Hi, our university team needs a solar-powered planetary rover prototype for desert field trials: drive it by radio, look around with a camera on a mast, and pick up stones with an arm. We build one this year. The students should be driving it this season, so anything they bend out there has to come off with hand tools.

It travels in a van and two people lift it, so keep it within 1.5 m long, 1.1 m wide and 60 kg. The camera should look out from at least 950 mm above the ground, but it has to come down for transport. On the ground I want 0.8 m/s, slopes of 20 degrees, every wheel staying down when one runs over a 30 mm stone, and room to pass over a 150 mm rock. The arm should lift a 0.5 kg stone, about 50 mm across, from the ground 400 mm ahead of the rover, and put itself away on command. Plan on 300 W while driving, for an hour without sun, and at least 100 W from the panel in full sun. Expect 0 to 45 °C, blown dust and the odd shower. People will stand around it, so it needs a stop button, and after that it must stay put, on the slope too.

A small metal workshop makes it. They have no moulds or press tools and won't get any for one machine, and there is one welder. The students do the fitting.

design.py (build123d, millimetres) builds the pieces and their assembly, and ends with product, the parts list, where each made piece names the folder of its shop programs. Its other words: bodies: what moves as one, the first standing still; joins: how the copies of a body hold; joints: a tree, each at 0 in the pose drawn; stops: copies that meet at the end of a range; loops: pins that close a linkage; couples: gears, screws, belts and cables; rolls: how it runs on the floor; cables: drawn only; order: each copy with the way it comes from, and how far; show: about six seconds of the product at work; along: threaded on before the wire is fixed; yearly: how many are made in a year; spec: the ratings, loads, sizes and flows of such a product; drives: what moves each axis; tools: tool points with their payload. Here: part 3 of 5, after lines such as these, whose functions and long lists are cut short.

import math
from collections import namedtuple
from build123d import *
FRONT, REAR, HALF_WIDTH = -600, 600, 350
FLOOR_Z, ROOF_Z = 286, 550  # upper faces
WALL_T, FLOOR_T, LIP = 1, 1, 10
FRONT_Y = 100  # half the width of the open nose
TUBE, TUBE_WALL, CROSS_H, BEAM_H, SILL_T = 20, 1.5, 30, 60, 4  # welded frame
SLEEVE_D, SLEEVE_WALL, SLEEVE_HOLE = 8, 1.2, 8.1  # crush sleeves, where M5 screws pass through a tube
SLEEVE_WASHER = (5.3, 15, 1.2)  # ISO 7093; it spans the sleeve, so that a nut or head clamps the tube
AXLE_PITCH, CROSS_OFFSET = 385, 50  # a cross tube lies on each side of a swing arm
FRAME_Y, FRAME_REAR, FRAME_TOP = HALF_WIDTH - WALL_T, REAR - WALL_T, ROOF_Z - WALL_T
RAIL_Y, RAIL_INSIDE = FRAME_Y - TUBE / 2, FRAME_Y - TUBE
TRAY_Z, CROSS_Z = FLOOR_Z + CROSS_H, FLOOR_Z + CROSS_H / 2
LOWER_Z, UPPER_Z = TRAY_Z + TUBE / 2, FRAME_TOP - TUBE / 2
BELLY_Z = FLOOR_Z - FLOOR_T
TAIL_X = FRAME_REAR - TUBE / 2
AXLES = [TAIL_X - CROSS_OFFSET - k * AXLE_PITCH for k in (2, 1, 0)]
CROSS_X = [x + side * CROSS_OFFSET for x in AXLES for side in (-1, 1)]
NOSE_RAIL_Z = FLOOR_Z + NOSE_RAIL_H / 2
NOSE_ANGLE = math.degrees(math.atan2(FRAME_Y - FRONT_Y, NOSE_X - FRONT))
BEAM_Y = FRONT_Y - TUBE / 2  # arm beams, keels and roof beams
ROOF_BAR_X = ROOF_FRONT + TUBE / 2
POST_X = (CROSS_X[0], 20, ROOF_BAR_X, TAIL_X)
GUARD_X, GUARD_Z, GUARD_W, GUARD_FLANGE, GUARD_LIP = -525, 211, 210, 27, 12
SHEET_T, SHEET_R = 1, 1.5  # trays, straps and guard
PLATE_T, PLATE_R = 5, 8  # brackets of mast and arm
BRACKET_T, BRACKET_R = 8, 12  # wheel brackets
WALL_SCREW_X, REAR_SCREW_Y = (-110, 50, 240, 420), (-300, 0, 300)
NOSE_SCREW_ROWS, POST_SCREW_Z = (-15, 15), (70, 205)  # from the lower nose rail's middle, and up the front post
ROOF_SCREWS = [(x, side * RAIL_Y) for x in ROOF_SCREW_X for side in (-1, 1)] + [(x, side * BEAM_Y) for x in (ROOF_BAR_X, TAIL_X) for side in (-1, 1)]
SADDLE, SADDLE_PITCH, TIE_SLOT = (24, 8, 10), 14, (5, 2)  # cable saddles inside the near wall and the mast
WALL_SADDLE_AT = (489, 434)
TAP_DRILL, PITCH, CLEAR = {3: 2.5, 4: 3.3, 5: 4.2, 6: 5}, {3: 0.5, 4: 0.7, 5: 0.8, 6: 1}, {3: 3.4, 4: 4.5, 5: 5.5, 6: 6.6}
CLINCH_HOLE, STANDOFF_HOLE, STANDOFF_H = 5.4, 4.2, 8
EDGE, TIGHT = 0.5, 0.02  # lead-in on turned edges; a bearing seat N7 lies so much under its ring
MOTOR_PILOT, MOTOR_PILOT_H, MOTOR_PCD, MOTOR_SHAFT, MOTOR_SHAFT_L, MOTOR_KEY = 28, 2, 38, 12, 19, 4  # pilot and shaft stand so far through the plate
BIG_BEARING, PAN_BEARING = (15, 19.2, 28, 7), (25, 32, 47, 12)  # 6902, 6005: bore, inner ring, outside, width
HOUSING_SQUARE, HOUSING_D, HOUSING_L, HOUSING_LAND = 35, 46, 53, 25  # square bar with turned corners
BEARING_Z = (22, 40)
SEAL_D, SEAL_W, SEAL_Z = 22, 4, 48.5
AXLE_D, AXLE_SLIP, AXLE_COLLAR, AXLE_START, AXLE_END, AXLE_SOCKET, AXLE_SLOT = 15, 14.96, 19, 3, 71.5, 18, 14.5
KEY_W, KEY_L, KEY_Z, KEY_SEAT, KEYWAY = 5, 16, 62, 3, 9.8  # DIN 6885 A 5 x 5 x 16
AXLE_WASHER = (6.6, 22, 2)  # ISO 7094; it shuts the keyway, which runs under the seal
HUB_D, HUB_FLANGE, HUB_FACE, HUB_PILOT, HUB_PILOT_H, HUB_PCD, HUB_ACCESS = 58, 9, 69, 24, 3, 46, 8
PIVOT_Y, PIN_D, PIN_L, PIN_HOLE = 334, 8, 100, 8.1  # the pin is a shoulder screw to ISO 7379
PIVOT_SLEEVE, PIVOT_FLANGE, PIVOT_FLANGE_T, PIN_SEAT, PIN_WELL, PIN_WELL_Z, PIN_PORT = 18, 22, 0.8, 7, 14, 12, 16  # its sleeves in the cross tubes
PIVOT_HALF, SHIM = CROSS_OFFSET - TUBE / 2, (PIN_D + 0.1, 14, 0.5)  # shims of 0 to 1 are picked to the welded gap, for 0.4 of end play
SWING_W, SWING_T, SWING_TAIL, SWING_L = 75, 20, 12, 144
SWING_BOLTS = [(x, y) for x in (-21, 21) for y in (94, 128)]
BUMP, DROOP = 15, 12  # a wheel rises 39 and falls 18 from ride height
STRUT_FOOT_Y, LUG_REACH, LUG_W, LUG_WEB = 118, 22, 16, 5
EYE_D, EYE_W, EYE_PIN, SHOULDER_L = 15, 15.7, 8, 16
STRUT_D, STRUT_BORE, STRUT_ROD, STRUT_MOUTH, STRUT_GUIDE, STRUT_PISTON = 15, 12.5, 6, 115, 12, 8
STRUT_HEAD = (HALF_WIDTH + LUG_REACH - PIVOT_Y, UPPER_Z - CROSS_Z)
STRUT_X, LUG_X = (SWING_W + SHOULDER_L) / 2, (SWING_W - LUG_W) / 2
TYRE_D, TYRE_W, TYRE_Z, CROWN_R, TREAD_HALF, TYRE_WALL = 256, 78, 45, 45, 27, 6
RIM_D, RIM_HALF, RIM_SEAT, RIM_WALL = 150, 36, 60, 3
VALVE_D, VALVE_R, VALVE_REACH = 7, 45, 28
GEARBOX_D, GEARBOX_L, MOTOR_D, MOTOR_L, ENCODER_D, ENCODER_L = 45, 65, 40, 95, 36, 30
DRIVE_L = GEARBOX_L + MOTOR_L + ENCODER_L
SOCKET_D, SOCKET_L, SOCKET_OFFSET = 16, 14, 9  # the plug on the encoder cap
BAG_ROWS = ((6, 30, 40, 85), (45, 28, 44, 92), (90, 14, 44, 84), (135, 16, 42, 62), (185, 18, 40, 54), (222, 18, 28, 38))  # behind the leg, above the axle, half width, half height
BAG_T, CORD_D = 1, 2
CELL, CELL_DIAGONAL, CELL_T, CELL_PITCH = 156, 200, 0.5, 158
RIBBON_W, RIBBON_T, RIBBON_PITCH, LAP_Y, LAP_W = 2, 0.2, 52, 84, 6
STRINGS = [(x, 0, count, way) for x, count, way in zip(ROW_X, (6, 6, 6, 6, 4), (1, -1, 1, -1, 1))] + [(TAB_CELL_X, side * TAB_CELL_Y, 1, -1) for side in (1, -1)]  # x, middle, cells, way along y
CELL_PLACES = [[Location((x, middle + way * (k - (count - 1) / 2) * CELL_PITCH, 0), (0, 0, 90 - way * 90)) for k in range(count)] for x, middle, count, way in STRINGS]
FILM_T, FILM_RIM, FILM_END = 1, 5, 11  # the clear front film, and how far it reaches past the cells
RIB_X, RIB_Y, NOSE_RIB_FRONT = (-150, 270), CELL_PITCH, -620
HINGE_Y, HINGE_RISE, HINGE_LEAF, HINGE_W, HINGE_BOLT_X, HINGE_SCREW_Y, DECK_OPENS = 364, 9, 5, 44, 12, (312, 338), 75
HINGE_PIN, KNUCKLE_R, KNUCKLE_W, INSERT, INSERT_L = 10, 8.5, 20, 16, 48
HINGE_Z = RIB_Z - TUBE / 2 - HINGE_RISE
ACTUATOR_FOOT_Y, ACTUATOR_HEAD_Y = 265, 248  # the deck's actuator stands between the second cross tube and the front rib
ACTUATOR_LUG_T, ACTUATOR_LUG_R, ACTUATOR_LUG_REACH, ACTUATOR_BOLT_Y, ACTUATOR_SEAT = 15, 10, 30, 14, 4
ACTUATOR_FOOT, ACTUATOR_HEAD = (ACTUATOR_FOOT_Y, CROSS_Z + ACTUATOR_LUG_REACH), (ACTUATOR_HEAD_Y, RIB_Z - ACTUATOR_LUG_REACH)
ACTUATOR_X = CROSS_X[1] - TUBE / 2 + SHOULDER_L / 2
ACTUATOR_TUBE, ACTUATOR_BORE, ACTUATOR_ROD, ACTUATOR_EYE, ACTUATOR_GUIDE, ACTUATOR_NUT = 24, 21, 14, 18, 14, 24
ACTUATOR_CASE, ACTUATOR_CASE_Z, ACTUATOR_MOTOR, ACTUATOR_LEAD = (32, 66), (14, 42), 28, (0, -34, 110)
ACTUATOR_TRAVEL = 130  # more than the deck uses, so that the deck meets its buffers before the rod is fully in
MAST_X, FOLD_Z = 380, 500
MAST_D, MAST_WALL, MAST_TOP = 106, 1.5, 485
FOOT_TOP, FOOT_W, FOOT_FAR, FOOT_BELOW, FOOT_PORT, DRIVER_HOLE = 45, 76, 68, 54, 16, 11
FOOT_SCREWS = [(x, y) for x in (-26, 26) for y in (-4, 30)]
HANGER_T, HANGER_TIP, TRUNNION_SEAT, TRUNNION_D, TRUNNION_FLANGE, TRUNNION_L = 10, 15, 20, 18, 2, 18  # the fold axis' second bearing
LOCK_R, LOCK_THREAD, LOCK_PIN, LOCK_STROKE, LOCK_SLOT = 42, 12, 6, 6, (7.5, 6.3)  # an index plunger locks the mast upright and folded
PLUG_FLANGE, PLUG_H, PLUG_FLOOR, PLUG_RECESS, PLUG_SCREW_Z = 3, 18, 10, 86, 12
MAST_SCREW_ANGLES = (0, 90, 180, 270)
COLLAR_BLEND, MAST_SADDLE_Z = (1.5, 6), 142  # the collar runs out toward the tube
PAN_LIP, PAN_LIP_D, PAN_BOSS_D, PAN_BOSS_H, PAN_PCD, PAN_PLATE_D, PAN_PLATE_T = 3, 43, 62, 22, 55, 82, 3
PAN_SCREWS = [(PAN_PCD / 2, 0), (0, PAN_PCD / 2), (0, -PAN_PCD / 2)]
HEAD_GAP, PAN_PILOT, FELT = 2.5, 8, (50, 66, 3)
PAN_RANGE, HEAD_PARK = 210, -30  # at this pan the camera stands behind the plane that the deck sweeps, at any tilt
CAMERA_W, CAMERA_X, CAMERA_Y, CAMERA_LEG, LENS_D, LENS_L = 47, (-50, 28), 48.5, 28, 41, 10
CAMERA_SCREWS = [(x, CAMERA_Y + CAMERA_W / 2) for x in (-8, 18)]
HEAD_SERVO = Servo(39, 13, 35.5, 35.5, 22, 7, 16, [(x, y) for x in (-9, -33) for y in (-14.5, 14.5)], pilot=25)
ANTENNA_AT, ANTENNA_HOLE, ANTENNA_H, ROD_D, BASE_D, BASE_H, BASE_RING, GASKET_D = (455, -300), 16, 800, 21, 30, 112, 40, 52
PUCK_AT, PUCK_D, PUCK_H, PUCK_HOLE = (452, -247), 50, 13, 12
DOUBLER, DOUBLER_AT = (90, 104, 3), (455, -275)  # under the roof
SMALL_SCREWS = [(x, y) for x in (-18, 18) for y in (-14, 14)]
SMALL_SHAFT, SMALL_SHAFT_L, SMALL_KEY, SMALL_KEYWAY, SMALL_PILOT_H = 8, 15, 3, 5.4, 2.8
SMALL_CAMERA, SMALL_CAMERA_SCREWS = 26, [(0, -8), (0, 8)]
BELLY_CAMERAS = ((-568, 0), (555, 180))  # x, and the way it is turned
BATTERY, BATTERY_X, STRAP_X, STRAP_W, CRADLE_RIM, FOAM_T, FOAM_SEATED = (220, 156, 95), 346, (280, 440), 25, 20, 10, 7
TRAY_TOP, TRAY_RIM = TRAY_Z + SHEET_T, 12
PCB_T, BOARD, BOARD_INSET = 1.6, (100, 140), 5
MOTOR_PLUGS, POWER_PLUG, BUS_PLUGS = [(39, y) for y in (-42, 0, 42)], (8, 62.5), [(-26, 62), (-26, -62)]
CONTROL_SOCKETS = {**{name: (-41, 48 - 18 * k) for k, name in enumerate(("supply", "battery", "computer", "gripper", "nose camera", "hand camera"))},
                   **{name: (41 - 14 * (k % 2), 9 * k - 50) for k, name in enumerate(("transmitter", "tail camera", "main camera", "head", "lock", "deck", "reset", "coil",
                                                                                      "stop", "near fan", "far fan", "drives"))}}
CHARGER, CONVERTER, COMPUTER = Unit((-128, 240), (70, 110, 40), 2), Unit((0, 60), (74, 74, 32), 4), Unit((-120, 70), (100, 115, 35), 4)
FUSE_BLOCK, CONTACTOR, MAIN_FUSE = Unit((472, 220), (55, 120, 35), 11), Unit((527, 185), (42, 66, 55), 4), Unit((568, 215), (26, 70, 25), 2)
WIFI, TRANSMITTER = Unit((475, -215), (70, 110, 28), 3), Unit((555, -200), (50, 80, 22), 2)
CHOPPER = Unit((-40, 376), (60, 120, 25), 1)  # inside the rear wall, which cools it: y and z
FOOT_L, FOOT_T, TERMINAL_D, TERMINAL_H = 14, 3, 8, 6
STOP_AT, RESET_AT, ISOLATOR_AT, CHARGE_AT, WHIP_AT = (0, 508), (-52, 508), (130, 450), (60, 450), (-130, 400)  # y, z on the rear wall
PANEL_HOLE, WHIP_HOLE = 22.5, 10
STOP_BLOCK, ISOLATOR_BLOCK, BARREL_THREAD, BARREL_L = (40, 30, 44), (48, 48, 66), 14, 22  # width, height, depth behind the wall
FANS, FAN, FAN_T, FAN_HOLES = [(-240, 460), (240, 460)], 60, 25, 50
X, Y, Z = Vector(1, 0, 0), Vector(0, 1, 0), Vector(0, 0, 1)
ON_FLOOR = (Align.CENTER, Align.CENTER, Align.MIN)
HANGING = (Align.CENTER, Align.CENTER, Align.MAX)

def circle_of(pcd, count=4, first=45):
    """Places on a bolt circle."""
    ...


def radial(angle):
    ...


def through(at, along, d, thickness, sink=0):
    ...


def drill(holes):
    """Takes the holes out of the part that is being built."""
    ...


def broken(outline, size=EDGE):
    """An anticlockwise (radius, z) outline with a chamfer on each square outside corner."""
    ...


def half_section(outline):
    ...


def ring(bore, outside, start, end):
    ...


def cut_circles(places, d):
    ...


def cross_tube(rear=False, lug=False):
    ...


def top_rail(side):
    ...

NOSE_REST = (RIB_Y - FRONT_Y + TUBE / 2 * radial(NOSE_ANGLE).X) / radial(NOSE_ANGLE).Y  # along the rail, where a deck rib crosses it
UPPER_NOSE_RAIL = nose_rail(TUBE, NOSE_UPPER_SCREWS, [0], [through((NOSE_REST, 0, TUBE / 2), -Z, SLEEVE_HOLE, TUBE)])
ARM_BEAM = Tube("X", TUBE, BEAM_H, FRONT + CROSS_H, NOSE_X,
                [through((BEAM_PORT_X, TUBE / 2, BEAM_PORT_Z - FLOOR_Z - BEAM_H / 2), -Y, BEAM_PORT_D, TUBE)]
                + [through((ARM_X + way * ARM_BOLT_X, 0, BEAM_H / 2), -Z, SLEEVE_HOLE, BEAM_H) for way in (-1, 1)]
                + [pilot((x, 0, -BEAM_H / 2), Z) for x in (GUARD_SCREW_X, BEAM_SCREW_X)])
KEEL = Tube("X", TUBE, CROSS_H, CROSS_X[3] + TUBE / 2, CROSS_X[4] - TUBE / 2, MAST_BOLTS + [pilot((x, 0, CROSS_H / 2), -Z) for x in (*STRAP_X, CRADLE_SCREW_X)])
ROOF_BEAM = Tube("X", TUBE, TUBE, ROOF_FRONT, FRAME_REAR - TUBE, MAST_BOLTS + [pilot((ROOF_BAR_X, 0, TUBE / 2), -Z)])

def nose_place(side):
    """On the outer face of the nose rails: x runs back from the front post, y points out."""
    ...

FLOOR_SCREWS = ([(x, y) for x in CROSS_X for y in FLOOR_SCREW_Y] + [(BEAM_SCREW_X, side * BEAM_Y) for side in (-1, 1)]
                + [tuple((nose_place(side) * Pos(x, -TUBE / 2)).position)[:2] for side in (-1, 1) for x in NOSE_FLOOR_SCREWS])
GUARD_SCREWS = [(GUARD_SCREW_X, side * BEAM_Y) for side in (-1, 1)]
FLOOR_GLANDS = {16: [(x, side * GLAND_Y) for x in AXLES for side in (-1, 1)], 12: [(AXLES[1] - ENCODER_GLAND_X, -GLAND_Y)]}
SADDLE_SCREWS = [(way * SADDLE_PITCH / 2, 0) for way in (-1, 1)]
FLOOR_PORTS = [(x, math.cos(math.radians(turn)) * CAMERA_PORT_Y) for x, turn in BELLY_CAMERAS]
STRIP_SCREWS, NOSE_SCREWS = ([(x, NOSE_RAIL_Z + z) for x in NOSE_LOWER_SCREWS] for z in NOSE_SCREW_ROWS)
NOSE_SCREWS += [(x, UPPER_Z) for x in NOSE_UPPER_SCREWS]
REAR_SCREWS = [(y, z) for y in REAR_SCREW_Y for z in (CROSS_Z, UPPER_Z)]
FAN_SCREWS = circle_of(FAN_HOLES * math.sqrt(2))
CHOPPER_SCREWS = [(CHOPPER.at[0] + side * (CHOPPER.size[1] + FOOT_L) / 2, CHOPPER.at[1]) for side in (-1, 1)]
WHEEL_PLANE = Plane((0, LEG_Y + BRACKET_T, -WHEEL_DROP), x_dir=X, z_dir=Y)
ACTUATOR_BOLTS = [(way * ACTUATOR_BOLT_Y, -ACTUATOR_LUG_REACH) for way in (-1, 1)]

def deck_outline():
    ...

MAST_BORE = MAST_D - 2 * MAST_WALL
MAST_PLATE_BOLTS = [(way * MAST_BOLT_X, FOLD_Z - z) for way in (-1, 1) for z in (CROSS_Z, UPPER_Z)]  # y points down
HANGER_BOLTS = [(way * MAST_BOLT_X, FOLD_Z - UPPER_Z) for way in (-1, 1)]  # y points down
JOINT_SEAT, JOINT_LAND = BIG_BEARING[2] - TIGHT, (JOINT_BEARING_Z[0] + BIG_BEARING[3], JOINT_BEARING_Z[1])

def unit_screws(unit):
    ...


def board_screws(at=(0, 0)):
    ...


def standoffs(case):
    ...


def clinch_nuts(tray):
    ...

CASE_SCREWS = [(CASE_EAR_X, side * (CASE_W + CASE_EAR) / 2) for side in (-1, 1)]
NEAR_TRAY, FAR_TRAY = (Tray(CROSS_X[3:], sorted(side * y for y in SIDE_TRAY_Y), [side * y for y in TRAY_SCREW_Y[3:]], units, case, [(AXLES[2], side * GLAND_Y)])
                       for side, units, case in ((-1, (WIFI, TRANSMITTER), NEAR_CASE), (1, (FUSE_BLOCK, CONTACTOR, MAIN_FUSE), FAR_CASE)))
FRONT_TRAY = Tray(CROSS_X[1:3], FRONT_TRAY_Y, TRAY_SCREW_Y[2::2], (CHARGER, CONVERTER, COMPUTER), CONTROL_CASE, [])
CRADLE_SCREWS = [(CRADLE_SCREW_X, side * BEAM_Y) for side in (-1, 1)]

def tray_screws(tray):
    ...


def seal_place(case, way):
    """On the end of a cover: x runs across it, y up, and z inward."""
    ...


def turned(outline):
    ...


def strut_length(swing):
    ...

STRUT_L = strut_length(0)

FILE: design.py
def make_rim():
    """Dished, with a closed boss over the axle's end."""
    web, r, inside, bead = HUB_FACE - TYRE_Z, HUB_PILOT / 2 + 0.05, RIM_SEAT - RIM_WALL, RIM_HALF - RIM_WALL
    with BuildPart() as rim:
        revolve(half_section([(0, web + 11), (r - 2, web + 11), (r, web + PLATE_T), (r, web), (inside, web), (inside, 2 - RIM_HALF), (inside + 2, -RIM_HALF), (RIM_D / 2, -RIM_HALF), (RIM_D / 2, -bead), (RIM_SEAT, -bead),
                              (RIM_SEAT, bead), (RIM_D / 2, bead), (RIM_D / 2, RIM_HALF), (inside, RIM_HALF), (inside - 5, web + PLATE_T), (r + 3, web + PLATE_T), (r, web + 13), (0, web + 13)]), Axis.Z)
        drill([through((x, y, web + PLATE_T), -Z, CLEAR[5], PLATE_T) for x, y in circle_of(HUB_PCD)] + [through((RIM_SEAT + 1, 0, 0), -X, VALVE_D + 1, RIM_WALL + 1)])
    return rim.part


def gearmotor_face(plate):
    """The pilot, the shaft's bore and four M4, on the case that is being built."""
    revolve(half_section(broken(ring(0, MOTOR_PILOT - 0.06, -1, plate + MOTOR_PILOT_H), 0.3)), Axis.Z)
    revolve(half_section(ring(0, MOTOR_SHAFT + 0.06, -20, plate + MOTOR_PILOT_H)), Axis.Z, mode=Mode.SUBTRACT)
    with Locations(*circle_of(MOTOR_PCD)):
        Cylinder(2, 10, align=HANGING, mode=Mode.SUBTRACT)


def make_wheel_motor():
    """Planetary gear, motor, and the cap over brake and encoder in line; the cable is plugged into the cap."""
    steps = [(ENCODER_D / 2, -DRIVE_L), (ENCODER_D / 2, -GEARBOX_L - MOTOR_L), (MOTOR_D / 2, -GEARBOX_L - MOTOR_L), (MOTOR_D / 2, -GEARBOX_L), (GEARBOX_D / 2, -GEARBOX_L), (GEARBOX_D / 2, 0)]
    with BuildPart() as case:
        revolve(half_section(broken([(0, -DRIVE_L), *steps, (0, 0)], 0.6)), Axis.Z)
        with Locations((0, -SOCKET_OFFSET, -DRIVE_L)):
            Cylinder(SOCKET_D / 2, SOCKET_L, align=HANGING)
        gearmotor_face(BRACKET_T)
    return case.part


def make_motor_shaft(plate):
    with BuildPart() as shaft:
        revolve(half_section(broken(ring(0, MOTOR_SHAFT - 0.02, -19.8, plate + MOTOR_SHAFT_L))), Axis.Z)
        with BuildSketch(Plane.YZ):
            with Locations((0, plate + MOTOR_SHAFT_L - 8)):
                SlotOverall(14, MOTOR_KEY - 0.03, rotation=90)
        extrude(amount=MOTOR_SHAFT / 2 + 1.5)
    return shaft.part


WORM_LEAD, SMALL_WORM_LEAD = (-125, 20, -22), (-108, 6, -19)  # where the cables leave the encoder caps


def worm_case(back, front, below, above, depth, motor_d, lead):
    """The gear case and the motor beside it, in the part that is being built."""
    with BuildSketch() as plan:
        with Locations((-back, -below)):
            RectangleRounded(back + front, below + above, 6, align=Align.MIN)
    extrude(plan.sketch, -depth)
    with Locations(Plane(lead, z_dir=X)):
        Cylinder(motor_d / 2 - 2, 16, align=ON_FLOOR)
        with Locations((0, 0, 15)):
            Cylinder(motor_d / 2, -lead[0] - back - 10, align=ON_FLOOR)


def make_worm_motor():
    with BuildPart() as case:
        worm_case(40, 31, 27, 42, 44, 42, WORM_LEAD)
        gearmotor_face(PLATE_T)
    return case.part


def make_small_worm_motor():
    with BuildPart() as case:
        worm_case(28, 22, 20, 22, 35, 31, SMALL_WORM_LEAD)
        revolve(half_section(broken(ring(HOUSING_LAND, JOINT_SEAT - 0.04, -1, SMALL_PILOT_H), 0.3)), Axis.Z)
        Cylinder(6.03, 15, align=HANGING, mode=Mode.SUBTRACT)
        with Locations(*SMALL_SCREWS):
            Cylinder(2, 10, align=HANGING, mode=Mode.SUBTRACT)
    return case.part


def make_small_motor_shaft():
    r = SMALL_SHAFT / 2 - 0.01
    with BuildPart() as shaft:
        revolve(half_section([(0, -14.8), (6, -14.8), (6, 0), (r, 0), (r, SMALL_SHAFT_L - EDGE), (r - EDGE, SMALL_SHAFT_L), (0, SMALL_SHAFT_L)]), Axis.Z)
        with BuildSketch(Plane.YZ.offset(r - 1)):
            with Locations((0, SMALL_SHAFT_L / 2 + 1)):
                SlotOverall(12, SMALL_KEY - 0.03, rotation=90)
        extrude(amount=SMALL_KEYWAY - r + 0.8)
    return shaft.part


def make_dust_bag():
    """A loose cloth bag, tied round the gearbox; z = 0 is the motor's face, and y points down."""
    with BuildPart() as bag:
        for inset, mode in ((0, Mode.ADD), (BAG_T, Mode.SUBTRACT)):
            for k, (behind, above, half_w, half_h) in enumerate(BAG_ROWS):
                with BuildSketch(Plane.XY.offset(-behind + inset * ((k == len(BAG_ROWS) - 1) - (k == 0)))):
                    with Locations((0, -above)):
                        Ellipse(half_w - inset, half_h - inset)
            loft(mode=mode)
        Cylinder(0.98 * GEARBOX_D / 2, 2 * BAG_ROWS[0][0], align=HANGING, mode=Mode.SUBTRACT)
        with Locations((0, -BAG_ROWS[-1][1], -BAG_ROWS[-1][0])):
            Cylinder(16, 4, mode=Mode.SUBTRACT)
    return bag.part


def make_drawstring():
    with BuildPart() as cord:
        Torus((GEARBOX_D + CORD_D) / 2, CORD_D / 2)
    return cord.part


# ---------------------------------------------------------------- bought: deck, head and electrics
def make_cell():
    """A pseudo-square cell on its back encapsulant; the tabbing of the cell before it laps under one edge."""
    with BuildPart() as cell:
        with BuildSketch():
            Rectangle(CELL, CELL)
            Circle(CELL_DIAGONAL / 2, mode=Mode.INTERSECT)
        extrude(amount=CELL_T)
        with Locations((0, -CELL / 2)):
            Box(2 * RIBBON_PITCH + 6, 2 * (LAP_Y + LAP_W / 2 - CELL_PITCH + CELL / 2 + 1), RIBBON_T, align=ON_FLOOR, mode=Mode.SUBTRACT)
    return cell.part


def make_tabbing():
    """Three ribbons along the busbars, which step down to a strip under the next cell."""
    edge, top = CELL / 2 + 0.5, CELL_T + RIBBON_T
    with BuildPart() as tabbing:
        with BuildSketch(*[Plane.YZ.offset(k * RIBBON_PITCH) for k in (-1, 0, 1)]):
            Polygon((1 - CELL / 2, CELL_T), (edge, CELL_T), (edge, 0), (LAP_Y, 0), (LAP_Y, RIBBON_T), (edge + RIBBON_T, RIBBON_T), (edge + RIBBON_T, top), (1 - CELL / 2, top), align=None)
        extrude(amount=RIBBON_W / 2, both=True)
        with Locations((0, LAP_Y)):
            Box(2 * RIBBON_PITCH + RIBBON_W, LAP_W, RIBBON_T, align=ON_FLOOR)
    return tabbing.part


def make_front_film():
    """Film and encapsulant, laminated in one sheet over all strings and sealed to the deck round them; z = 0 is the deck's top."""
    # Its clear skin, 0.3 thick over cells and ribbons, is left out like a coat
    with BuildSketch() as bed:
        Rectangle(CELL + 0.4, CELL + 0.4)
        Circle(CELL_DIAGONAL / 2 + 0.2, mode=Mode.INTERSECT)
        Rectangle(2 * (RIBBON_PITCH + RIBBON_W), LAP_Y + LAP_W / 2 + 0.2, align=(Align.CENTER, Align.MIN))
    with BuildPart() as film:
        with BuildSketch():
            for x, middle, count, _ in STRINGS:
                with Locations((x, middle)):
                    Rectangle(CELL + 2 * FILM_RIM, count * CELL_PITCH + 2 * FILM_END)
            add(deck_outline(), mode=Mode.INTERSECT)
            with Locations(*[place for string in CELL_PLACES for place in string]):
                add(bed.sketch, mode=Mode.SUBTRACT)
        extrude(amount=FILM_T)
    return film.part


def make_deck_box(size):
    with BuildPart() as box:
        with BuildSketch():
            RectangleRounded(*size[:2], 4)
        extrude(amount=-size[2])
    return box.part


def actuator_length(opening):
    hinge = Vector(HINGE_Y, HINGE_Z)
    return (hinge + (Vector(ACTUATOR_HEAD) - hinge).rotate(Axis.Z, -opening) - Vector(ACTUATOR_FOOT)).length


ACTUATOR_L = actuator_length(0)
ACTUATOR_STROKE = actuator_length(DECK_OPENS) - ACTUATOR_L
ACTUATOR_MOUTH = ACTUATOR_CASE_Z[1] + ACTUATOR_NUT + ACTUATOR_TRAVEL + ACTUATOR_GUIDE


def actuator_eye(z):
    """An eye on the part that is being built."""
    with Locations((0, 0, z)):
        Cylinder(ACTUATOR_EYE / 2, EYE_W, rotation=(0, 90, 0))
        Cylinder(EYE_PIN / 2 + 0.03, EYE_W, rotation=(0, 90, 0), mode=Mode.SUBTRACT)


def make_deck_actuator():
    """z runs from the lower eye to the upper; the motor stands beside the tube, on the gear case."""
    (bottom, top), guide = ACTUATOR_CASE_Z, ACTUATOR_MOUTH - ACTUATOR_GUIDE
    with BuildPart() as case:
        with BuildSketch(Plane.XY.offset(bottom)):
            with Locations((0, ACTUATOR_LEAD[1] / 2)):
                SlotOverall(*ACTUATOR_CASE[::-1], rotation=90)
        extrude(amount=top - bottom)
        revolve(half_section([(ACTUATOR_BORE / 2, top), (ACTUATOR_TUBE / 2, top), (ACTUATOR_TUBE / 2, ACTUATOR_MOUTH), (ACTUATOR_ROD / 2 + 0.05, ACTUATOR_MOUTH),
                              (ACTUATOR_ROD / 2 + 0.05, guide), (ACTUATOR_BORE / 2, guide)]), Axis.Z)
        with Locations(ACTUATOR_LEAD):
            Cylinder(ACTUATOR_MOTOR / 2, ACTUATOR_LEAD[2] - top, align=HANGING)
        Cylinder(ACTUATOR_ROD / 2, bottom, align=ON_FLOOR)
        actuator_eye(0)
    return case.part


def make_deck_actuator_rod():
    start, nut = ACTUATOR_CASE_Z[1] + ACTUATOR_TRAVEL - ACTUATOR_STROKE, ACTUATOR_BORE / 2 - 0.05
    with BuildPart() as rod:
        revolve(half_section([(0, start), (nut, start), (nut, start + ACTUATOR_NUT), (ACTUATOR_ROD / 2, start + ACTUATOR_NUT), (ACTUATOR_ROD / 2, ACTUATOR_L), (0, ACTUATOR_L)]), Axis.Z)
        actuator_eye(ACTUATOR_L)
    return rod.part


def make_fixed_leaf():
    wall = HALF_WIDTH - HINGE_Y
    with BuildPart() as leaf:
        with Locations((0, wall + HINGE_LEAF / 2, 0)):
            Box(HINGE_W, HINGE_LEAF, HINGE_Z - UPPER_Z + TUBE / 2, align=HANGING)
        with BuildSketch(Plane.YZ.offset(KNUCKLE_W / 2), Plane.YZ.offset(-HINGE_W / 2)):
            Circle(KNUCKLE_R)
            Rectangle(-wall, KNUCKLE_R, align=Align.MAX)
        extrude(amount=(HINGE_W - KNUCKLE_W) / 2)
        Cylinder(HINGE_PIN / 2, HINGE_W, rotation=(0, 90, 0))
        drill([through((way * HINGE_BOLT_X, wall, UPPER_Z - HINGE_Z), Y, CLEAR[5], HINGE_LEAF) for way in (-1, 1)])
    return leaf.part


def make_moving_leaf():
    with BuildPart() as leaf:
        with BuildSketch(Plane.YZ):
            Circle(KNUCKLE_R)
            with Locations((0, HINGE_RISE)):
                Rectangle(HINGE_Y - HINGE_SCREW_Y[0] + 8, HINGE_LEAF, align=Align.MAX)
            Circle(HINGE_PIN / 2 + 0.03, mode=Mode.SUBTRACT)
        extrude(amount=KNUCKLE_W / 2 - 0.1, both=True)
        drill([through((0, y - HINGE_Y, HINGE_RISE), -Z, CLEAR[5], HINGE_LEAF) for y in HINGE_SCREW_Y])
    return leaf.part


def make_servo(servo):
    with BuildPart() as case:
        with BuildSketch():
            with Locations((-servo.back, 0)):
                RectangleRounded(servo.back + servo.front, servo.width, 3, align=(Align.MIN, Align.CENTER))
        extrude(amount=-servo.depth)
        if servo.pilot:
            revolve(half_section(broken(ring(servo.horn_d + 0.4, servo.pilot - 0.04, -1, 2.5), 0.3)), Axis.Z)
        Cylinder(4.03, 10, align=HANGING, mode=Mode.SUBTRACT)
        with Locations(*servo.screws):
            Cylinder(1.5, 7, align=HANGING, mode=Mode.SUBTRACT)
    return case.part


def make_horn(servo):
    with BuildPart() as horn:
        revolve(half_section([(0, -9.8), (4, -9.8), (4, 0.3), (servo.horn_d / 2, 0.3), (servo.horn_d / 2, servo.horn_h), (0, servo.horn_h)]), Axis.Z)
        with Locations(*circle_of(servo.pcd)):
            Cylinder(1.5, servo.horn_h, align=ON_FLOOR, mode=Mode.SUBTRACT)
    return horn.part


def make_main_camera():
    """Its origin lies on the lens axis, in the front face; it looks along +z, and y points up."""
    with BuildPart() as camera:
        with BuildSketch():
            RectangleRounded(CAMERA_W, CAMERA_W, 3)
        extrude(amount=CAMERA_X[0] - CAMERA_X[1])
        revolve(half_section(broken(ring(LENS_D - 7, LENS_D, 0, LENS_L), 0.8)), Axis.Z)
        with Locations(*[Plane((0, CAMERA_W / 2, CAMERA_X[0] - x), z_dir=Y) for x, _ in CAMERA_SCREWS]):
            Cylinder(1.5, 7, align=HANGING, mode=Mode.SUBTRACT)
    return camera.part


def make_lens():
    r = (LENS_D - 7) / 2
    return turned([(0, 0), (r, 0), (r, LENS_L - 1), (r - 4, LENS_L - 4), (0, LENS_L - 3)])


def make_small_camera():
    """It stands on z = 0 and looks along +x."""
    with BuildPart() as camera:
        Box(SMALL_CAMERA, SMALL_CAMERA, SMALL_CAMERA, align=ON_FLOOR)
        fillet(camera.edges().filter_by(Axis.X), 2)
        with Locations(Plane((SMALL_CAMERA / 2, 0, SMALL_CAMERA / 2), z_dir=X)):
            Cylinder(7, 11, align=ON_FLOOR)
        with Locations(*SMALL_CAMERA_SCREWS):
            Cylinder(1.5, 7, align=ON_FLOOR, mode=Mode.SUBTRACT)
    return camera.part


def make_antenna_base():
    """N bulkhead below, ferrule and clamp ring above."""
    r, top, seat = BASE_D / 2, BASE_H, 8
    return turned([(0, -22), (ANTENNA_HOLE / 2, -22), (ANTENNA_HOLE / 2, seat), (r, seat), (r, top - 34), (BASE_RING / 2 - 2, top - 31), (BASE_RING / 2, top - 27), (BASE_RING / 2, top - 21), (BASE_RING / 2 - 2, top - 17),
                   (r, top - 15), (r, top - 2), (r - 2, top), (ROD_D / 2 + 0.05, top), (ROD_D / 2 + 0.05, top - 30), (0, top - 30)])


def make_antenna_foot():
    return turned([(ANTENNA_HOLE / 2, 0), (GASKET_D / 2, 0), (GASKET_D / 2, 5), (GASKET_D / 2 - 3, 8), (ANTENNA_HOLE / 2, 8)])


def make_antenna_rod():
    r = ROD_D / 2
    return turned([(0, BASE_H - 30), (r, BASE_H - 30), (r, ANTENNA_H - 5), (r - 4, ANTENNA_H), (0, ANTENNA_H)])


def make_gps_puck():
    return turned([(0, -12), (PUCK_HOLE / 2, -12), (PUCK_HOLE / 2, 0), (PUCK_D / 2, 0), (PUCK_D / 2, PUCK_H - 3), (PUCK_D / 2 - 3, PUCK_H), (0, PUCK_H)])


def make_video_antenna():
    """An elbow whip; z points out of the wall, y up."""
    with BuildPart() as whip:
        revolve(half_section([(0, -12), (WHIP_HOLE / 2 - 0.25, -12), (WHIP_HOLE / 2 - 0.25, 0), (7, 0), (7, 48), (0, 48)]), Axis.Z)
        with Locations(Plane((0, 0, 40), z_dir=Y)):
            Cone(6, 4, 135, align=ON_FLOOR)
    return whip.part


BARREL = [(0, -BARREL_L), (10, -BARREL_L), (10, -BARREL_THREAD), (11, -BARREL_THREAD), (11, 0)]  # 22 mm panel mount


def make_stop_button():
    return turned(BARREL + [(15, 0), (15, 10), (10, 10), (10, 18), (20, 18), (20, 26), (14, 31), (0, 32)])

def make_reset_button():
    return turned(BARREL + [(15, 0), (15, 11), (12, 11), (12, 9), (0, 9)])


def make_charging_socket():
    """Drawn with its cap on."""
    return turned(BARREL + [(15, 0), (15, 4), (13, 4), (13, 16), (11, 18), (0, 18)])


def make_contact_block(size):
    """Clips on a switch's barrel, behind its nut."""
    with BuildPart() as block:
        with BuildSketch(Plane.XY.offset(-BARREL_THREAD)):
            RectangleRounded(*size[:2], 2)
        extrude(amount=BARREL_THREAD - size[2])
        Cylinder(10, BARREL_L, align=HANGING, mode=Mode.SUBTRACT)
    return block.part


def make_isolator():
    with BuildPart() as switch:
        revolve(half_section(BARREL + [(20, 0), (20, 8), (0, 8)]), Axis.Z)
        with BuildSketch(Plane.XY.offset(8)):
            SlotOverall(44, 10)
        extrude(amount=18)
    return switch.part


def make_fan():
    with BuildPart() as fan:
        with BuildSketch():
            RectangleRounded(FAN, FAN, 4)
            Circle(FAN / 2 - 2, mode=Mode.SUBTRACT)
            Circle(13)
            with PolarLocations(FAN / 3, 7):
                Rectangle(FAN / 3 - 2, 2)
            cut_circles(FAN_SCREWS, 4.3)
        extrude(amount=FAN_T)
    return fan.part


BATTERY_TERMINALS = [(BATTERY[0] / 2, side * 45, BATTERY[2] - 25) for side in (1, -1)]  # plus, minus


def make_battery():
    with BuildPart() as battery:
        Box(*BATTERY, align=ON_FLOOR)
        fillet(battery.edges().filter_by(Axis.Z), 6)
        with Locations(*[Plane(at, z_dir=X) for at in BATTERY_TERMINALS]):
            Cylinder(TERMINAL_D, TERMINAL_H, align=ON_FLOOR)
    return battery.part


def terminal(unit, k):
    """The top of a unit's k-th terminal, from the unit's middle."""
    return Vector(0, (k - (unit.terminals - 1) / 2) * (unit.size[1] - 10) / unit.terminals, unit.size[2] + TERMINAL_H)


def make_cased_unit(unit):
    with BuildPart() as case:
        with BuildSketch():
            RectangleRounded(*unit.size[:2], 3)
        extrude(amount=unit.size[2])
        chamfer(case.edges().group_by(Axis.Z)[-1], 1.5)
        with BuildSketch():
            RectangleRounded(unit.size[0] - 8, unit.size[1] + 2 * FOOT_L, 3)
            cut_circles([(0, y - unit.at[1]) for _, y in unit_screws(unit)], CLEAR[4])
        extrude(amount=FOOT_T)
        with Locations(*[terminal(unit, k) for k in range(unit.terminals)]):
            Cylinder(TERMINAL_D / 2, TERMINAL_H, align=HANGING)
    return case.part


POWER_PLUG_H, SIGNAL_PLUG_H = 22, 10


def make_power_plug(columns):
    """A Mini-Fit header of two rows with its plug and latch."""
    with BuildPart() as plug:
        Box(4.2 * columns + 1.2, 9.6, POWER_PLUG_H, align=ON_FLOOR)
        with Locations((0, -5.5, 8)):
            Box(3.4, 1.4, 12, align=ON_FLOOR)
    return plug.part


def make_drive_supply_plug():
    """An XT60 pair; two cut corners key it."""
    with BuildPart() as plug:
        with BuildSketch() as plan:
            Rectangle(15.5, 8.2)
            chamfer(plan.vertices().group_by(Axis.X)[0], 2.6)
        extrude(amount=POWER_PLUG_H)
    return plug.part


def make_signal_plug(pins):
    """An XH header with its plug and key."""
    with BuildPart() as plug:
        Box(2.5 * pins + 2.4, 5.75, SIGNAL_PLUG_H, align=ON_FLOOR)
        with Locations((0, 2.875, 3)):
            Box(2.5 * pins - 2, 1.2, SIGNAL_PLUG_H, align=ON_FLOOR, mode=Mode.SUBTRACT)
    return plug.part


# ---------------------------------------------------------------- where each copy goes, and in which order
places, bodies = {}, {"frame": []}
joins, joints, loops, stops, couples, drives, wheels = [], [], [], [], [], [], []


def facing(at, out, x_dir=None):
    """A place whose z points along out."""
    out = Vector(out)
    return Plane(at, x_dir=x_dir or (X if abs(out.X) < 0.01 else Z.cross(out)), z_dir=out).location


def numbers(vector):
    return [round(v, 4) + 0 for v in vector]


class Bench:
    """Sets copies in a local frame, on a body, and keeps the steps by which they go together."""

    def __init__(self, frame, body, steps):
        self.frame, self.body, self.steps = frame, body, steps

    def at(self, place=Location(), body=None):
        return Bench(self.frame * place, body or self.body, self.steps)

    def aside(self, place=Location(), body=None):
        """A bench of its own, for a group that is built first and mounted as one."""
        return Bench(self.frame * place, body or self.body, [])

    def point(self, *at):
        return (self.frame * Pos(*at)).position

    def way(self, way):
        return self.point(*way) - self.point(0, 0, 0)

    def copy(self, piece, place=Location(), body=None):
        places.setdefault(piece, []).append(self.frame * place)
        name = f"{piece}-{len(places[piece])}"
        bodies.setdefault(body or self.body, []).append(name)
        return name

    def step(self, names, way, travel):
        self.steps.append({"put": list(names), "from": numbers(self.way(way)), "travel": travel})
        return names

    def put(self, piece, place=Location(), way=Z, travel=80):
        return self.step([self.copy(piece, place)], way, travel)[0]

    def put_all(self, piece, spots, way=Z, travel=80):
        return self.step([self.copy(piece, place) for place in spots], way, travel)

    def fasten(self, piece, points, out, *onward):
        """Screws, nuts or washers that stand on these points and come from out; onward leads round what is in the way, in the rover's frame."""
        length = float(piece.rpartition("x")[2]) if piece[-1].isdigit() and "x" in piece else 10
        names = self.put_all(piece, [facing(at, out) for at in points], out, length + 6)
        if onward:
            self.steps[-1] = {"put": names, "path": [numbers(self.way(out) * (length + 6)), *map(numbers, onward)]}
        return names

    def fasten_on_sleeves(self, piece, points, out, *onward):
        """Screws or nuts at the ends of crush sleeves, each on a washer that bears on the tube."""
        self.fasten("Sleeve washer", points, out, *onward)
        return self.fasten(piece, [Vector(at) + out * SLEEVE_WASHER[2] for at in points], out, *onward)

    def unit(self, fixed, moving, body, place=Location(), turn=0, way=Z, travel=80):
        """The two parts of a bought unit; the second moves with body."""
        return self.step([self.copy(fixed, place), self.copy(moving, place * Rot(0, 0, turn), body)], way, travel)

    def mount(self, name, group, way, travel):
        self.steps.append({"group": name, "steps": group.steps})
        self.step(["@" + name], way, travel)

    def hinge(self, name, moves, axis=Z, **more):
        joints.append({"name": name, "type": "hinge", "on": self.body, "moves": moves, "at": numbers(self.point(0, 0, 0)), "axis": numbers(self.way(axis)), **more})


def join(kind, first, *others):
    joins.extend([first, other, kind] for other in others)


def drive(joint, motor, rated, peak, speed, brake=False):
    drives.append({"joint": joint, "by": motor, "rated": rated, "peak": peak, "speed": speed, "brake": brake})


def at_height(points, z):
    return [(x, y, z) for x, y in points]


def cartridge(bench, name, motor, moves, turn=0, plate=PLATE_T):
    """Gearmotor, housing, axle and hub on the plate at z = 0; the hub is drawn turned by turn. The axle is pressed in aside, with a sleeve behind the inner rings."""
    pair = bench.unit(motor, motor + " shaft", moves, Pos(0, 0, -plate), turn, -Z, 40)
    sleeve = bench.aside()
    housing = sleeve.put("Bearing housing")
    first = sleeve.unit("Bearing 6902 outer ring", "Bearing 6902 inner ring", moves, Pos(0, 0, BEARING_Z[0]), way=-Z, travel=40)
    sleeve.at(body=moves).put("Bearing spacer", travel=40)
    second = sleeve.unit("Bearing 6902 outer ring", "Bearing 6902 inner ring", moves, Pos(0, 0, BEARING_Z[1]), travel=30)
    axle = sleeve.at(Rot(0, 0, turn), moves).put("Axle", way=-Z)
    seal = sleeve.put("Lip seal", Pos(0, 0, SEAL_Z), travel=30)
    bench.mount(name + " housing", sleeve, Z, 80)
    join("press", housing, first[0], second[0], seal)
    join("press", axle, first[1], second[1])
    bench.fasten("Thread-lock cap screw M4x" + {PLATE_T: "65", BRACKET_T: "70"}[plate], at_height(circle_of(MOTOR_PCD), HOUSING_L), Z)
    rotor = bench.at(Rot(0, 0, turn), moves)
    rotor.put("Hub key", Pos(AXLE_D / 2 - KEY_SEAT, 0, KEY_Z), X, 6)
    rotor.put("Hub", travel=30)
    rotor.fasten("Axle washer", [(0, 0, HUB_FACE + HUB_PILOT_H)], Z)
    rotor.fasten("Thread-lock screw M6x12", [(0, 0, HUB_FACE + HUB_PILOT_H + AXLE_WASHER[2])], Z)
    return pair


def frame_tube(piece, tube, place, bolted=True):
    """A tube of the frame; its crush sleeves are bonded in once all is welded."""
    name = rover.put(piece, place)
    sleeved.extend((name, rover.at(place), hole) for hole in tube.holes if hole.d == SLEEVE_HOLE and bolted)
    return name


rover, sleeved = Bench(Location(), "frame", []), []

# The frame is welded from the cross tubes upward, in a jig that holds them by their faces and ends; the pivot holes are then drilled in line.
cross = [frame_tube({1: "Second cross tube", 5: "Rear cross tube"}.get(k, "Cross tube"), cross_tube(k == 5, k == 1), Pos(x, 0, CROSS_Z)) for k, x in enumerate(CROSS_X)]
side_rails, top_rails, front_posts = {}, {}, {}
for side, word in ((-1, "Near"), (1, "Far")):
    side_rails[side] = rover.put(word + " side rail", Pos(0, side * RAIL_Y, LOWER_Z))
    join("weld", side_rails[side], *cross)
    join("weld", frame_tube("Keel", KEEL, Pos(0, side * BEAM_Y, CROSS_Z), side < 0), cross[3], cross[4])
    beam = frame_tube("Arm beam", ARM_BEAM, Pos(0, side * BEAM_Y, FLOOR_Z + BEAM_H / 2))
    front_posts[side] = rover.put("Front post", Pos(FRONT + CROSS_H / 2, side * BEAM_Y, FLOOR_Z))
    join("weld", beam, cross[0], front_posts[side])
    join("weld", rover.put("Lower nose rail", Pos(0, 0, NOSE_RAIL_Z) * nose_place(side) * Pos(0, -TUBE / 2)), cross[0], side_rails[side], front_posts[side])
    posts = rover.put_all("Post", [Location((x, side * RAIL_Y, TRAY_Z + TUBE), (0, 0, 90 - side * 90)) for x in POST_X])
    join("weld", side_rails[side], *posts)
    top_rails[side] = frame_tube(word + " top rail", top_rail(side), Pos(0, side * RAIL_Y, UPPER_Z))
    join("weld", top_rails[side], *posts)
    join("weld", frame_tube("Upper nose rail", UPPER_NOSE_RAIL, Pos(0, 0, UPPER_Z) * nose_place(side) * Pos(0, -TUBE / 2)), top_rails[side], front_posts[side])
join("weld", rover.put("Sill", Pos(FRONT + TUBE / 2, 0, FLOOR_Z + SILL_T / 2), -X), *front_posts.values())
tail_rail = rover.put("Tail rail", Pos(TAIL_X, 0, UPPER_Z))
join("weld", tail_rail, *top_rails.values())
for side in (-1, 1):
    beam = frame_tube("Roof beam", ROOF_BEAM, Pos(0, side * BEAM_Y, UPPER_Z))
    join("weld", beam, tail_rail)
    join("weld", rover.put("Roof bar", Location((ROOF_BAR_X, 0, UPPER_Z), (0, 0, 90 - side * 90))), beam, top_rails[side])
for name, bench, hole in sleeved:
    long = hole.depth > BEAM_H
    join("glue", name, bench.put("Long sleeve" if long else "Short sleeve", facing(hole.at, hole.along), -hole.along, hole.depth + 5))

# Floor
floor = rover.put("Floor", Pos(0, 0, BELLY_Z), -Z)
rover.fasten("Sheet screw", at_height(FLOOR_SCREWS, BELLY_Z), -Z)
rover.put("Stone guard", Pos(GUARD_X, 0, BELLY_Z), -Z)
rover.fasten("Sheet screw", at_height(GUARD_SCREWS, BELLY_Z - SHEET_T), -Z)
join("press", floor, *rover.put_all("Cable bushing", [Pos(x, y, FLOOR_Z) for x, y in FLOOR_PORTS], Z, 20))  # every grommet is pushed in past its lip
for size, spots in FLOOR_GLANDS.items():
    rover.fasten(f"Cable gland M{size}", at_height(spots, BELLY_Z), -Z)
    rover.fasten(f"Gland nut M{size}", at_height(spots, FLOOR_Z), Z)
belly_cameras = [rover.at(Pos(x, 0, BELLY_Z) * Rot(0, 180, 0) * Rot(0, 0, turn)) for x, turn in BELLY_CAMERAS]
for camera in belly_cameras:
    camera.put("Small camera")
    camera.fasten("Thread-lock screw M3x6", at_height(SMALL_CAMERA_SCREWS, -FLOOR_T), -Z)

# Six like wheel modules, pinned between the cross tubes
WHEEL_PLACE = WHEEL_PLANE.location
corners = {f"{word} {station}": rover.at(Location((x, side * PIVOT_Y, CROSS_Z), (0, 0, 90 - side * 90)))
           for side, word in ((-1, "near"), (1, "far")) for x, station in zip(AXLES, ("front", "middle", "rear"))}
for k, (name, corner) in enumerate(corners.items()):
    to_head = (1, -1, 1)[k % 3]  # along the rover: the pins draw out into the bay behind the front wheels, and through the rear wall
    out = X * to_head * (1 if name.startswith("far") else -1)
    for piece, way in (("Head sleeve", 1), ("Tip sleeve", -1)):  # bonded in with a pin through both
        join("glue", cross[2 * (k % 3) + (way == to_head)], corner.put(piece, facing(out * way * PIVOT_HALF, out * way), -out * way, TUBE + 5))
    module = corner.aside(body=name + " swing arm")
    module.put("Wheel bracket")
    motor = cartridge(module.at(WHEEL_PLACE), name, "Wheel motor", name + " wheel", plate=BRACKET_T)
    arm = module.put("Swing arm")
    module.fasten("Screw M5x35", at_height(SWING_BOLTS, SWING_T / 2), Z)
    module.fasten("Lock nut M5", at_height(SWING_BOLTS, -SWING_T / 2 - BRACKET_T), -Z)
    for way in (-1, 1):
        join("press", arm, module.put("Swing bush", facing((way * SWING_W / 2, 0, 0), way * X), way * X, 25))
    corner.mount(name + " module", module, Y, 320)
    corner.put_all("Shim", [facing(X * way * (PIVOT_HALF - PIVOT_FLANGE_T), -way * X) for way in (-1, 1)], Y, 40)
    corner.put("Hinge pin", facing(-out * (PIVOT_HALF + PIN_SEAT), out), out, 2 * CROSS_OFFSET + TUBE + 5)
    corner.hinge(name + " swing", name + " swing arm", X, range=[-DROOP, BUMP], holds_by="load")  # the rover's weight sets it against the springs inside its struts
    module.at(WHEEL_PLACE).hinge(name + " wheel", name + " wheel", -Z if name.startswith("far") else Z)
    drive(name + " wheel", motor, 7.5, 18, 450, brake=True)

# Mast drive, trays and battery
mast = rover.at(Pos(MAST_X, 0, FOLD_Z), "mast")
FOLD_PLACE = Plane((MAST_X, -FRONT_Y, FOLD_Z), x_dir=X, z_dir=Y).location
fold = rover.at(FOLD_PLACE)
fold.put("Mast plate", way=-Y, travel=300)
fold.fasten("Screw M5x35", at_height(MAST_PLATE_BOLTS, -PLATE_T), -Z, 300 * Z)
fold.fasten_on_sleeves("Lock nut M5", at_height(MAST_PLATE_BOLTS, TUBE), Z, 300 * Z)
drive("mast fold", cartridge(fold, "mast", "Worm motor", "mast"), 20, 30, 20, brake=True)
foot = mast.put("Mast foot", way=Y, travel=12)
join("press", foot, mast.put("Cable bushing", facing((0, 0, FOOT_TOP - PLATE_T), -Z), -Z, 20))
fold.at(body="mast").fasten("Thread-lock screw M5x14", at_height(circle_of(HUB_PCD), HUB_FACE + PLATE_T), Z)
mast.put("Mast plug", Pos(0, 0, FOOT_TOP))
mast.fasten("Thread-lock screw M5x14", at_height(FOOT_SCREWS, FOOT_TOP - PLATE_T), -Z)
far_side = fold.at(Pos(0, 0, 2 * FRONT_Y - TUBE))
hanger = far_side.put("Mast hanger", way=-Y, travel=120)
far_side.fasten_on_sleeves("Thread-lock screw M5x30", at_height(HANGER_BOLTS, TUBE), Z)
trunnion = far_side.put("Trunnion", travel=25)
join("press", hanger, trunnion)
join("press", trunnion, *[far_side.put("Cable bushing", facing((0, 0, z), way), way, 12) for z, way in ((TRUNNION_FLANGE, Z), (-TRUNNION_L, -Z))])
lock = far_side.unit("Index plunger", "Index plunger pin", "mast lock", Pos(0, LOCK_R), travel=25)
joints.append({"name": "mast lock", "type": "slide", "on": "frame", "moves": "mast lock", "at": numbers(far_side.point(0, LOCK_R, 0)), "axis": [0, 1, 0], "range": [0, LOCK_STROKE], "holds_by": lock})
# The plunger's own spring holds its pin in the yoke, and a quarter turn of the knob keeps it out, which shuts its contact; that turn is left out
stops += [{"joint": "mast lock", "at": end, "between": lock[::-1]} for end in (0, LOCK_STROKE)]
fold.hinge("mast fold", "mast", -Z, range=[0, 90], after={"deck": DECK_OPENS, "mast lock": LOCK_STROKE})

# The deck's actuator is pinned to its lower lug before the front tray covers that.
lug = rover.at(facing((CROSS_X[1] - TUBE / 2, *ACTUATOR_FOOT), X))
lug.put("Actuator lug", way=Y)
lug.fasten_on_sleeves("Thread-lock screw M5x30", at_height(ACTUATOR_BOLTS, TUBE), Z)
ACTUATOR_LEAN = math.degrees(math.atan2(ACTUATOR_FOOT_Y - ACTUATOR_HEAD_Y, ACTUATOR_HEAD[1] - ACTUATOR_FOOT[1]))
lift = rover.at(Location((ACTUATOR_X, *ACTUATOR_FOOT), (ACTUATOR_LEAN, 0, 0)), "deck actuator")
actuator = lift.unit("Deck actuator", "Deck actuator rod", "deck actuator rod", travel=260)
lug.put("Thread-lock shoulder screw 8x20", Pos(0, 0, -ACTUATOR_SEAT), travel=36)

UNITS = {"Solar charger": CHARGER, "Converter": CONVERTER, "Computer": COMPUTER, "Fuse block": FUSE_BLOCK, "Contactor": CONTACTOR, "Main fuse": MAIN_FUSE, "Wi-Fi unit": WIFI, "Video transmitter": TRANSMITTER}
BOARD_TOP = TRAY_Z + STANDOFF_H + PCB_T
DRIVE_PLUGS = {"Motor plug": [(at, 90) for at in MOTOR_PLUGS], "Drive supply plug": [(POWER_PLUG, 0)], "Drive bus plug": [(at, 0) for at in BUS_PLUGS]}
SOCKET_KINDS = {"Supply plug": ["supply"], "Stop plug": ["stop"], "Bus plug": ["computer", "gripper", "head"], "Drive bus plug": ["drives"],
                "Video plug": ["nose camera", "hand camera", "main camera", "tail camera", "transmitter"],
                "Two-pole plug": ["battery", "lock", "deck", "reset", "coil", "near fan", "far fan"]}
CONTROL_PLUGS = {plug: [(CONTROL_SOCKETS[name], 90) for name in names] for plug, names in SOCKET_KINDS.items()}


def fit_boards(tray, sheet, case, piece, plugs, cover, word):
    for x in case.boards:
        board = tray.at(Pos(case.x + x, case.y, BOARD_TOP))
        name = board.put(piece, Pos(0, 0, -PCB_T))
        for plug, spots in plugs.items():
            join("solder", name, *board.put_all(plug, [Location((*spot, 0), (0, 0, turn)) for spot, turn in spots], Z, 30))
        board.fasten("Thread-lock screw M3x6", at_height(board_screws(), 0), Z)
    middle = tray.at(Pos(case.x, case.y, TRAY_TOP))
    join("glue", sheet, *[tray.put(f"{word} {end} cable seal", seal_place(case, way)) for end, way in (("front", -1), ("rear", 1))])
    middle.put(cover)
    middle.fasten("Thread-lock screw M4x8", at_height(CASE_SCREWS, FOOT_T), Z)


BATTERY_WAY = [[0, 0, CRADLE_RIM + 1], [-172, 0, 0], [0, 0, 300]]  # no cable crosses it
for piece, layout in (("Near tray", NEAR_TRAY), ("Far tray", FAR_TRAY), ("Front tray", FRONT_TRAY)):
    tray = rover.aside()
    sheet = tray.put(piece, Pos(0, 0, TRAY_Z))
    join("press", sheet, *tray.put_all("Clinch nut", [facing((x, y, TRAY_Z), -Z) for x, y in clinch_nuts(layout)], -Z, 15))
    join("press", sheet, *tray.put_all("Standoff", [Pos(x, y, TRAY_Z) for x, y in standoffs(layout.case)], -Z, 15))
    for port in layout.ports:
        join("press", sheet, tray.put("Cable bushing", Pos(*port, TRAY_TOP), Z, 20))
    for unit_name, unit in UNITS.items():
        if unit in layout.units:
            tray.put(unit_name, Pos(*unit.at, TRAY_TOP))
            tray.fasten("Thread-lock screw M4x8", at_height(unit_screws(unit), TRAY_TOP + FOOT_T), Z)
    if layout is FRONT_TRAY:
        fit_boards(tray, sheet, layout.case, "Controller board", CONTROL_PLUGS, "Controller cover", "Controller")
    else:
        fit_boards(tray, sheet, layout.case, "Drive board", DRIVE_PLUGS, "Drive cover", piece.split()[0])
    way_out = [[0, 0, 4], [40, 0, 0]] if layout is FRONT_TRAY else [[0, 0, 10], [-400 if layout is NEAR_TRAY else -340, 0, 0]]
    rover.steps += [{"group": piece.lower(), "steps": tray.steps}, {"put": ["@" + piece.lower()], "path": way_out + [[0, 0, 300]]}]
    rover.fasten("Sheet screw", at_height(tray_screws(layout), TRAY_TOP), Z)
rover.steps.append({"put": [rover.copy("Battery cradle", Pos(BATTERY_X, 0, TRAY_Z))], "path": BATTERY_WAY})
rover.fasten("Sheet screw", at_height(CRADLE_SCREWS, TRAY_TOP), Z, -60 * X, 300 * Z)
rover.steps.append({"put": [rover.copy("Battery", Pos(BATTERY_X, 0, TRAY_TOP))], "path": BATTERY_WAY})
for k, x in enumerate(STRAP_X[::-1], 1):
    strap = rover.aside(Pos(x, 0, TRAY_TOP))
    join("glue", strap.put("Battery strap"), strap.put("Battery pad", Pos(0, 0, BATTERY[2] + FOAM_SEATED - FOAM_T), -Z, 130))
    rover.steps += [{"group": f"strap {k}", "steps": strap.steps}, {"put": [f"@strap {k}"], "path": BATTERY_WAY}]
    rover.fasten("Sheet screw", [(x, side * BEAM_Y, TRAY_TOP + SHEET_T) for side in (-1, 1)], Z, 20 * Z, -160 * X, 300 * Z)

# Walls, struts and wheels
for side, word in ((-1, "Near"), (1, "Far")):
    wall = rover.put(word + " wall", Plane.XZ.offset(FRAME_Y if side < 0 else -HALF_WIDTH).location, Z, 300)
    rover.fasten("Sheet screw", [(x, side * HALF_WIDTH, z) for x in WALL_SCREW_X for z in (LOWER_Z, UPPER_Z)], side * Y)
    join("glue", wall, *rover.put_all("Side strip", [Plane.XZ.offset(-side * HALF_WIDTH - WALL_T * (side > 0)).location * Pos(x, 0) for x in AXLES[:-1]], side * Y, 20))
    nose = rover.at(Plane((FRONT, side * FRONT_Y, 0), x_dir=radial(side * NOSE_ANGLE), z_dir=radial(side * NOSE_ANGLE - 90)).location)
    nose.put("Nose wall", Pos(0, 0, -WALL_T * (side > 0)), Y, 300)
    nose.fasten("Sheet screw", at_height(NOSE_SCREWS, -side * WALL_T), -side * Z)
    nose.put("Nose strip", Pos(0, 0, -side * WALL_T - WALL_T * (side > 0)), -side * Z, 20)
    nose.fasten("Sheet screw", at_height(STRIP_SCREWS, -2 * side * WALL_T), -side * Z)
    post = rover.at(facing((FRONT, side * BEAM_Y, FLOOR_Z), -X))
    post.put("Post cover", travel=20)
    post.fasten("Sheet screw", [(0, z, WALL_T) for z in POST_SCREW_Z], Z)
saddle = rover.at(facing((WALL_SADDLE_AT[0], -FRAME_Y, WALL_SADDLE_AT[1]), Y))
saddle.put("Cable saddle", travel=20)
saddle.fasten("Sheet screw", at_height(SADDLE_SCREWS, -WALL_T), -Z)
tail = rover.aside(Plane.YZ.offset(REAR).location)
tail.put("Rear wall", Pos(0, 0, -WALL_T))
chopper = tail.at(facing((*CHOPPER.at, -WALL_T), -Z, Y))
chopper.put("Brake chopper", travel=40)
tail.fasten("Screw M4x12", at_height(CHOPPER_SCREWS, 0), Z)
tail.fasten("Lock nut M4", at_height(CHOPPER_SCREWS, -WALL_T - FOOT_T), -Z)
rover.mount("rear wall", tail, X, 80)
tail = rover.at(tail.frame)
tail.fasten("Sheet screw", at_height(REAR_SCREWS, 0), Z)
for piece, at in (("Stop button", STOP_AT), ("Reset button", RESET_AT), ("Isolator", ISOLATOR_AT), ("Charging socket", CHARGE_AT), ("Video antenna", WHIP_AT)):
    tail.put(piece, Pos(*at), Z, 60)
    tail.put("Whip nut" if at == WHIP_AT else "Panel nut M22", facing((*at, -WALL_T), -Z), -Z, 48)
for switch, block, at in (("Stop button-1", "Stop contact block", STOP_AT), ("Reset button-1", "Reset contact block", RESET_AT), ("Isolator-1", "Isolator contact block", ISOLATOR_AT)):
    join("press", switch, tail.put(block, Pos(*at), -Z, 20))  # it clips on
for at in FANS:
    tail.put("Fan", Pos(*at, -WALL_T - FAN_T), -Z, 40)
    tail.at(Pos(*at)).fasten("Screw M4x35", at_height(FAN_SCREWS, 0), Z)
    tail.at(Pos(*at)).fasten("Lock nut M4", at_height(FAN_SCREWS, -WALL_T - FAN_T), -Z)

STRUT_LEAN = math.degrees(math.atan2(STRUT_FOOT_Y - STRUT_HEAD[0], STRUT_HEAD[1]))
for name, corner in corners.items():
    wall_y, swing = HALF_WIDTH - PIVOT_Y, corner.at(body=name + " swing arm")
    corner.put("Strut lug", Pos(0, wall_y, STRUT_HEAD[1]), Y)
    corner.fasten_on_sleeves("Thread-lock screw M5x30", [(way * LUG_X, wall_y - WALL_T - TUBE, STRUT_HEAD[1]) for way in (-1, 1)], -Y)
    for way, letter in ((-1, "a"), (1, "b")):
        label = f"{name} strut {letter}"
        strut = corner.at(Location((way * STRUT_X, STRUT_FOOT_Y, 0), (STRUT_LEAN, 0, 0)), label)
        cylinder, rod = strut.unit("Spring strut", "Spring strut rod", label + " rod", way=way * X, travel=30)
        corner.put("Thread-lock shoulder screw 8x16", facing((way * SWING_W / 2, *STRUT_HEAD), way * X), way * X, 32)
        swing.put("Thread-lock shoulder screw 8x16", facing((way * SWING_W / 2, STRUT_FOOT_Y, 0), way * X), way * X, 32)
        corner.at(Pos(way * STRUT_X, *STRUT_HEAD)).hinge(label + " eye", label, X)
        joints.append({"name": label, "type": "slide", "on": label, "moves": label + " rod", "at": numbers(strut.point(0, 0, STRUT_MOUTH)), "axis": numbers(strut.way(Z)),
                       "range": [round(STRUT_L - strut_length(swing_to), 2) for swing_to in (-DROOP, BUMP)]})
        loops.append({"between": [label + " rod", swing.body], "at": numbers(strut.point(0, 0, 0)), "axis": [1, 0, 0]})
    stops += [{"joint": name + " swing", "at": end, "between": [rod, cylinder]} for end in (-DROOP, BUMP)]
    wheel = corner.at(WHEEL_PLACE, name + " wheel")
    rim, tyre, _ = wheel.step([wheel.copy(piece, Pos(0, 0, TYRE_Z)) for piece in ("Rim", "Tyre", "Inner tube")], Z, 100)
    wheel.fasten("Thread-lock screw M5x14", at_height(circle_of(HUB_PCD), HUB_FACE + PLATE_T), Z)
    wheels.append([name + " wheel", tyre])
bagged = corners["near front"].at(WHEEL_PLACE * Pos(0, 0, -BRACKET_T), "near front swing arm")
bag, drawstring = bagged.copy("Dust bag"), bagged.copy("Drawstring", Pos(0, 0, CORD_D / 2 - BAG_ROWS[0][0]))
rover.steps += [{"put": [name], "in_place": "tied"} for name in (bag, drawstring)]
join("sew", drawstring, bag)  # it runs in a sewn hem
join("tie", drawstring, "Wheel motor-1")
side_rests, nose_rests = [(x, -RAIL_Y) for x in RIB_X], [tuple((nose_place(side) * Pos(NOSE_REST, -TUBE / 2)).position)[:2] for side in (-1, 1)]
for spots, inward in ((side_rests, 40 * Y), (nose_rests, 60 * X)):
    rover.put_all("Deck buffer", [Pos(x, y, FRAME_TOP) for x, y in spots])
    rover.fasten_on_sleeves("Thread-lock screw M5x30", at_height(spots, FRAME_TOP - TUBE), -Z, inward, 200 * Z)

# Roof
roof = rover.aside(Pos(0, 0, ROOF_Z))
join("glue", roof.put("Roof", Pos(0, 0, -WALL_T)), roof.put("Mast apron", travel=20))
join("glue", *roof.step([roof.copy(piece, Pos(*ANTENNA_AT)) for piece in ("Antenna base", "Antenna rod", "Antenna foot")], Z, 40)[:2])
roof.put("GPS antenna", Pos(*PUCK_AT), Z, 30)
roof.put("Antenna doubler", Pos(0, 0, -WALL_T - DOUBLER[2]), -Z, 30)
roof.put("Antenna nut", facing((*ANTENNA_AT, -WALL_T - DOUBLER[2]), -Z), -Z, 30)
roof.put("Panel nut M12", facing((*PUCK_AT, -WALL_T - DOUBLER[2]), -Z), -Z, 20)
rover.mount("roof", roof, Z, 60)
rover.fasten("Sheet screw", at_height(ROOF_SCREWS, ROOF_Z), Z)

# Periscope: collar, pan drive and head are built aside and set on the tube.
tube = mast.put("Mast tube", Pos(0, 0, FOOT_TOP + PLUG_FLANGE))
for a in MAST_SCREW_ANGLES:
    mast.fasten("Thread-lock screw M4x8", [radial(a) * MAST_D / 2 + Z * (FOOT_TOP + PLUG_SCREW_Z)], radial(a))
SADDLE_SEAT = math.sqrt(MAST_BORE ** 2 - SADDLE[1] ** 2) / 2
mast.steps.append({"put": [mast.copy("Cable saddle", facing((0, -SADDLE_SEAT, MAST_SADDLE_Z), Y, Z))], "path": [[0, 20, 0], [0, 0, MAST_TOP]]})
mast.fasten("Sheet screw", [(0, -MAST_D / 2, MAST_SADDLE_Z + z) for z, _ in SADDLE_SCREWS], -Y)
top = mast.aside(Pos(0, 0, MAST_TOP))
collar = top.put("Mast collar")
pan_rings = top.unit("Bearing 6005 outer ring", "Bearing 6005 inner ring", "head", Pos(0, 0, -PAN_LIP - PAN_BEARING[3]), way=-Z)
join("press", collar, pan_rings[0])
join("press", top.at(body="head").put("Pan hub"), pan_rings[1])  # with the inner ring backed from below
join("glue", collar, top.put("Dust ring"))
pan = top.aside(Pos(0, 0, -PAN_BOSS_H - PAN_PLATE_T))
pan.put("Pan plate")
drive("pan", pan.unit("Head servo", "Head servo horn", "head", way=-Z), 1, 2.5, 60)
pan.fasten("Thread-lock screw M3x8", at_height(HEAD_SERVO.screws, PAN_PLATE_T), Z)
top.mount("pan drive", pan, -Z, 80)
top.fasten("Thread-lock screw M3x8", at_height(PAN_SCREWS, -PAN_BOSS_H - PAN_PLATE_T), -Z)
top.hinge("pan", "head", range=[-PAN_RANGE, PAN_RANGE])
head = top.aside(Pos(0, 0, HEAD_GAP), "head")
head.put("Head base")
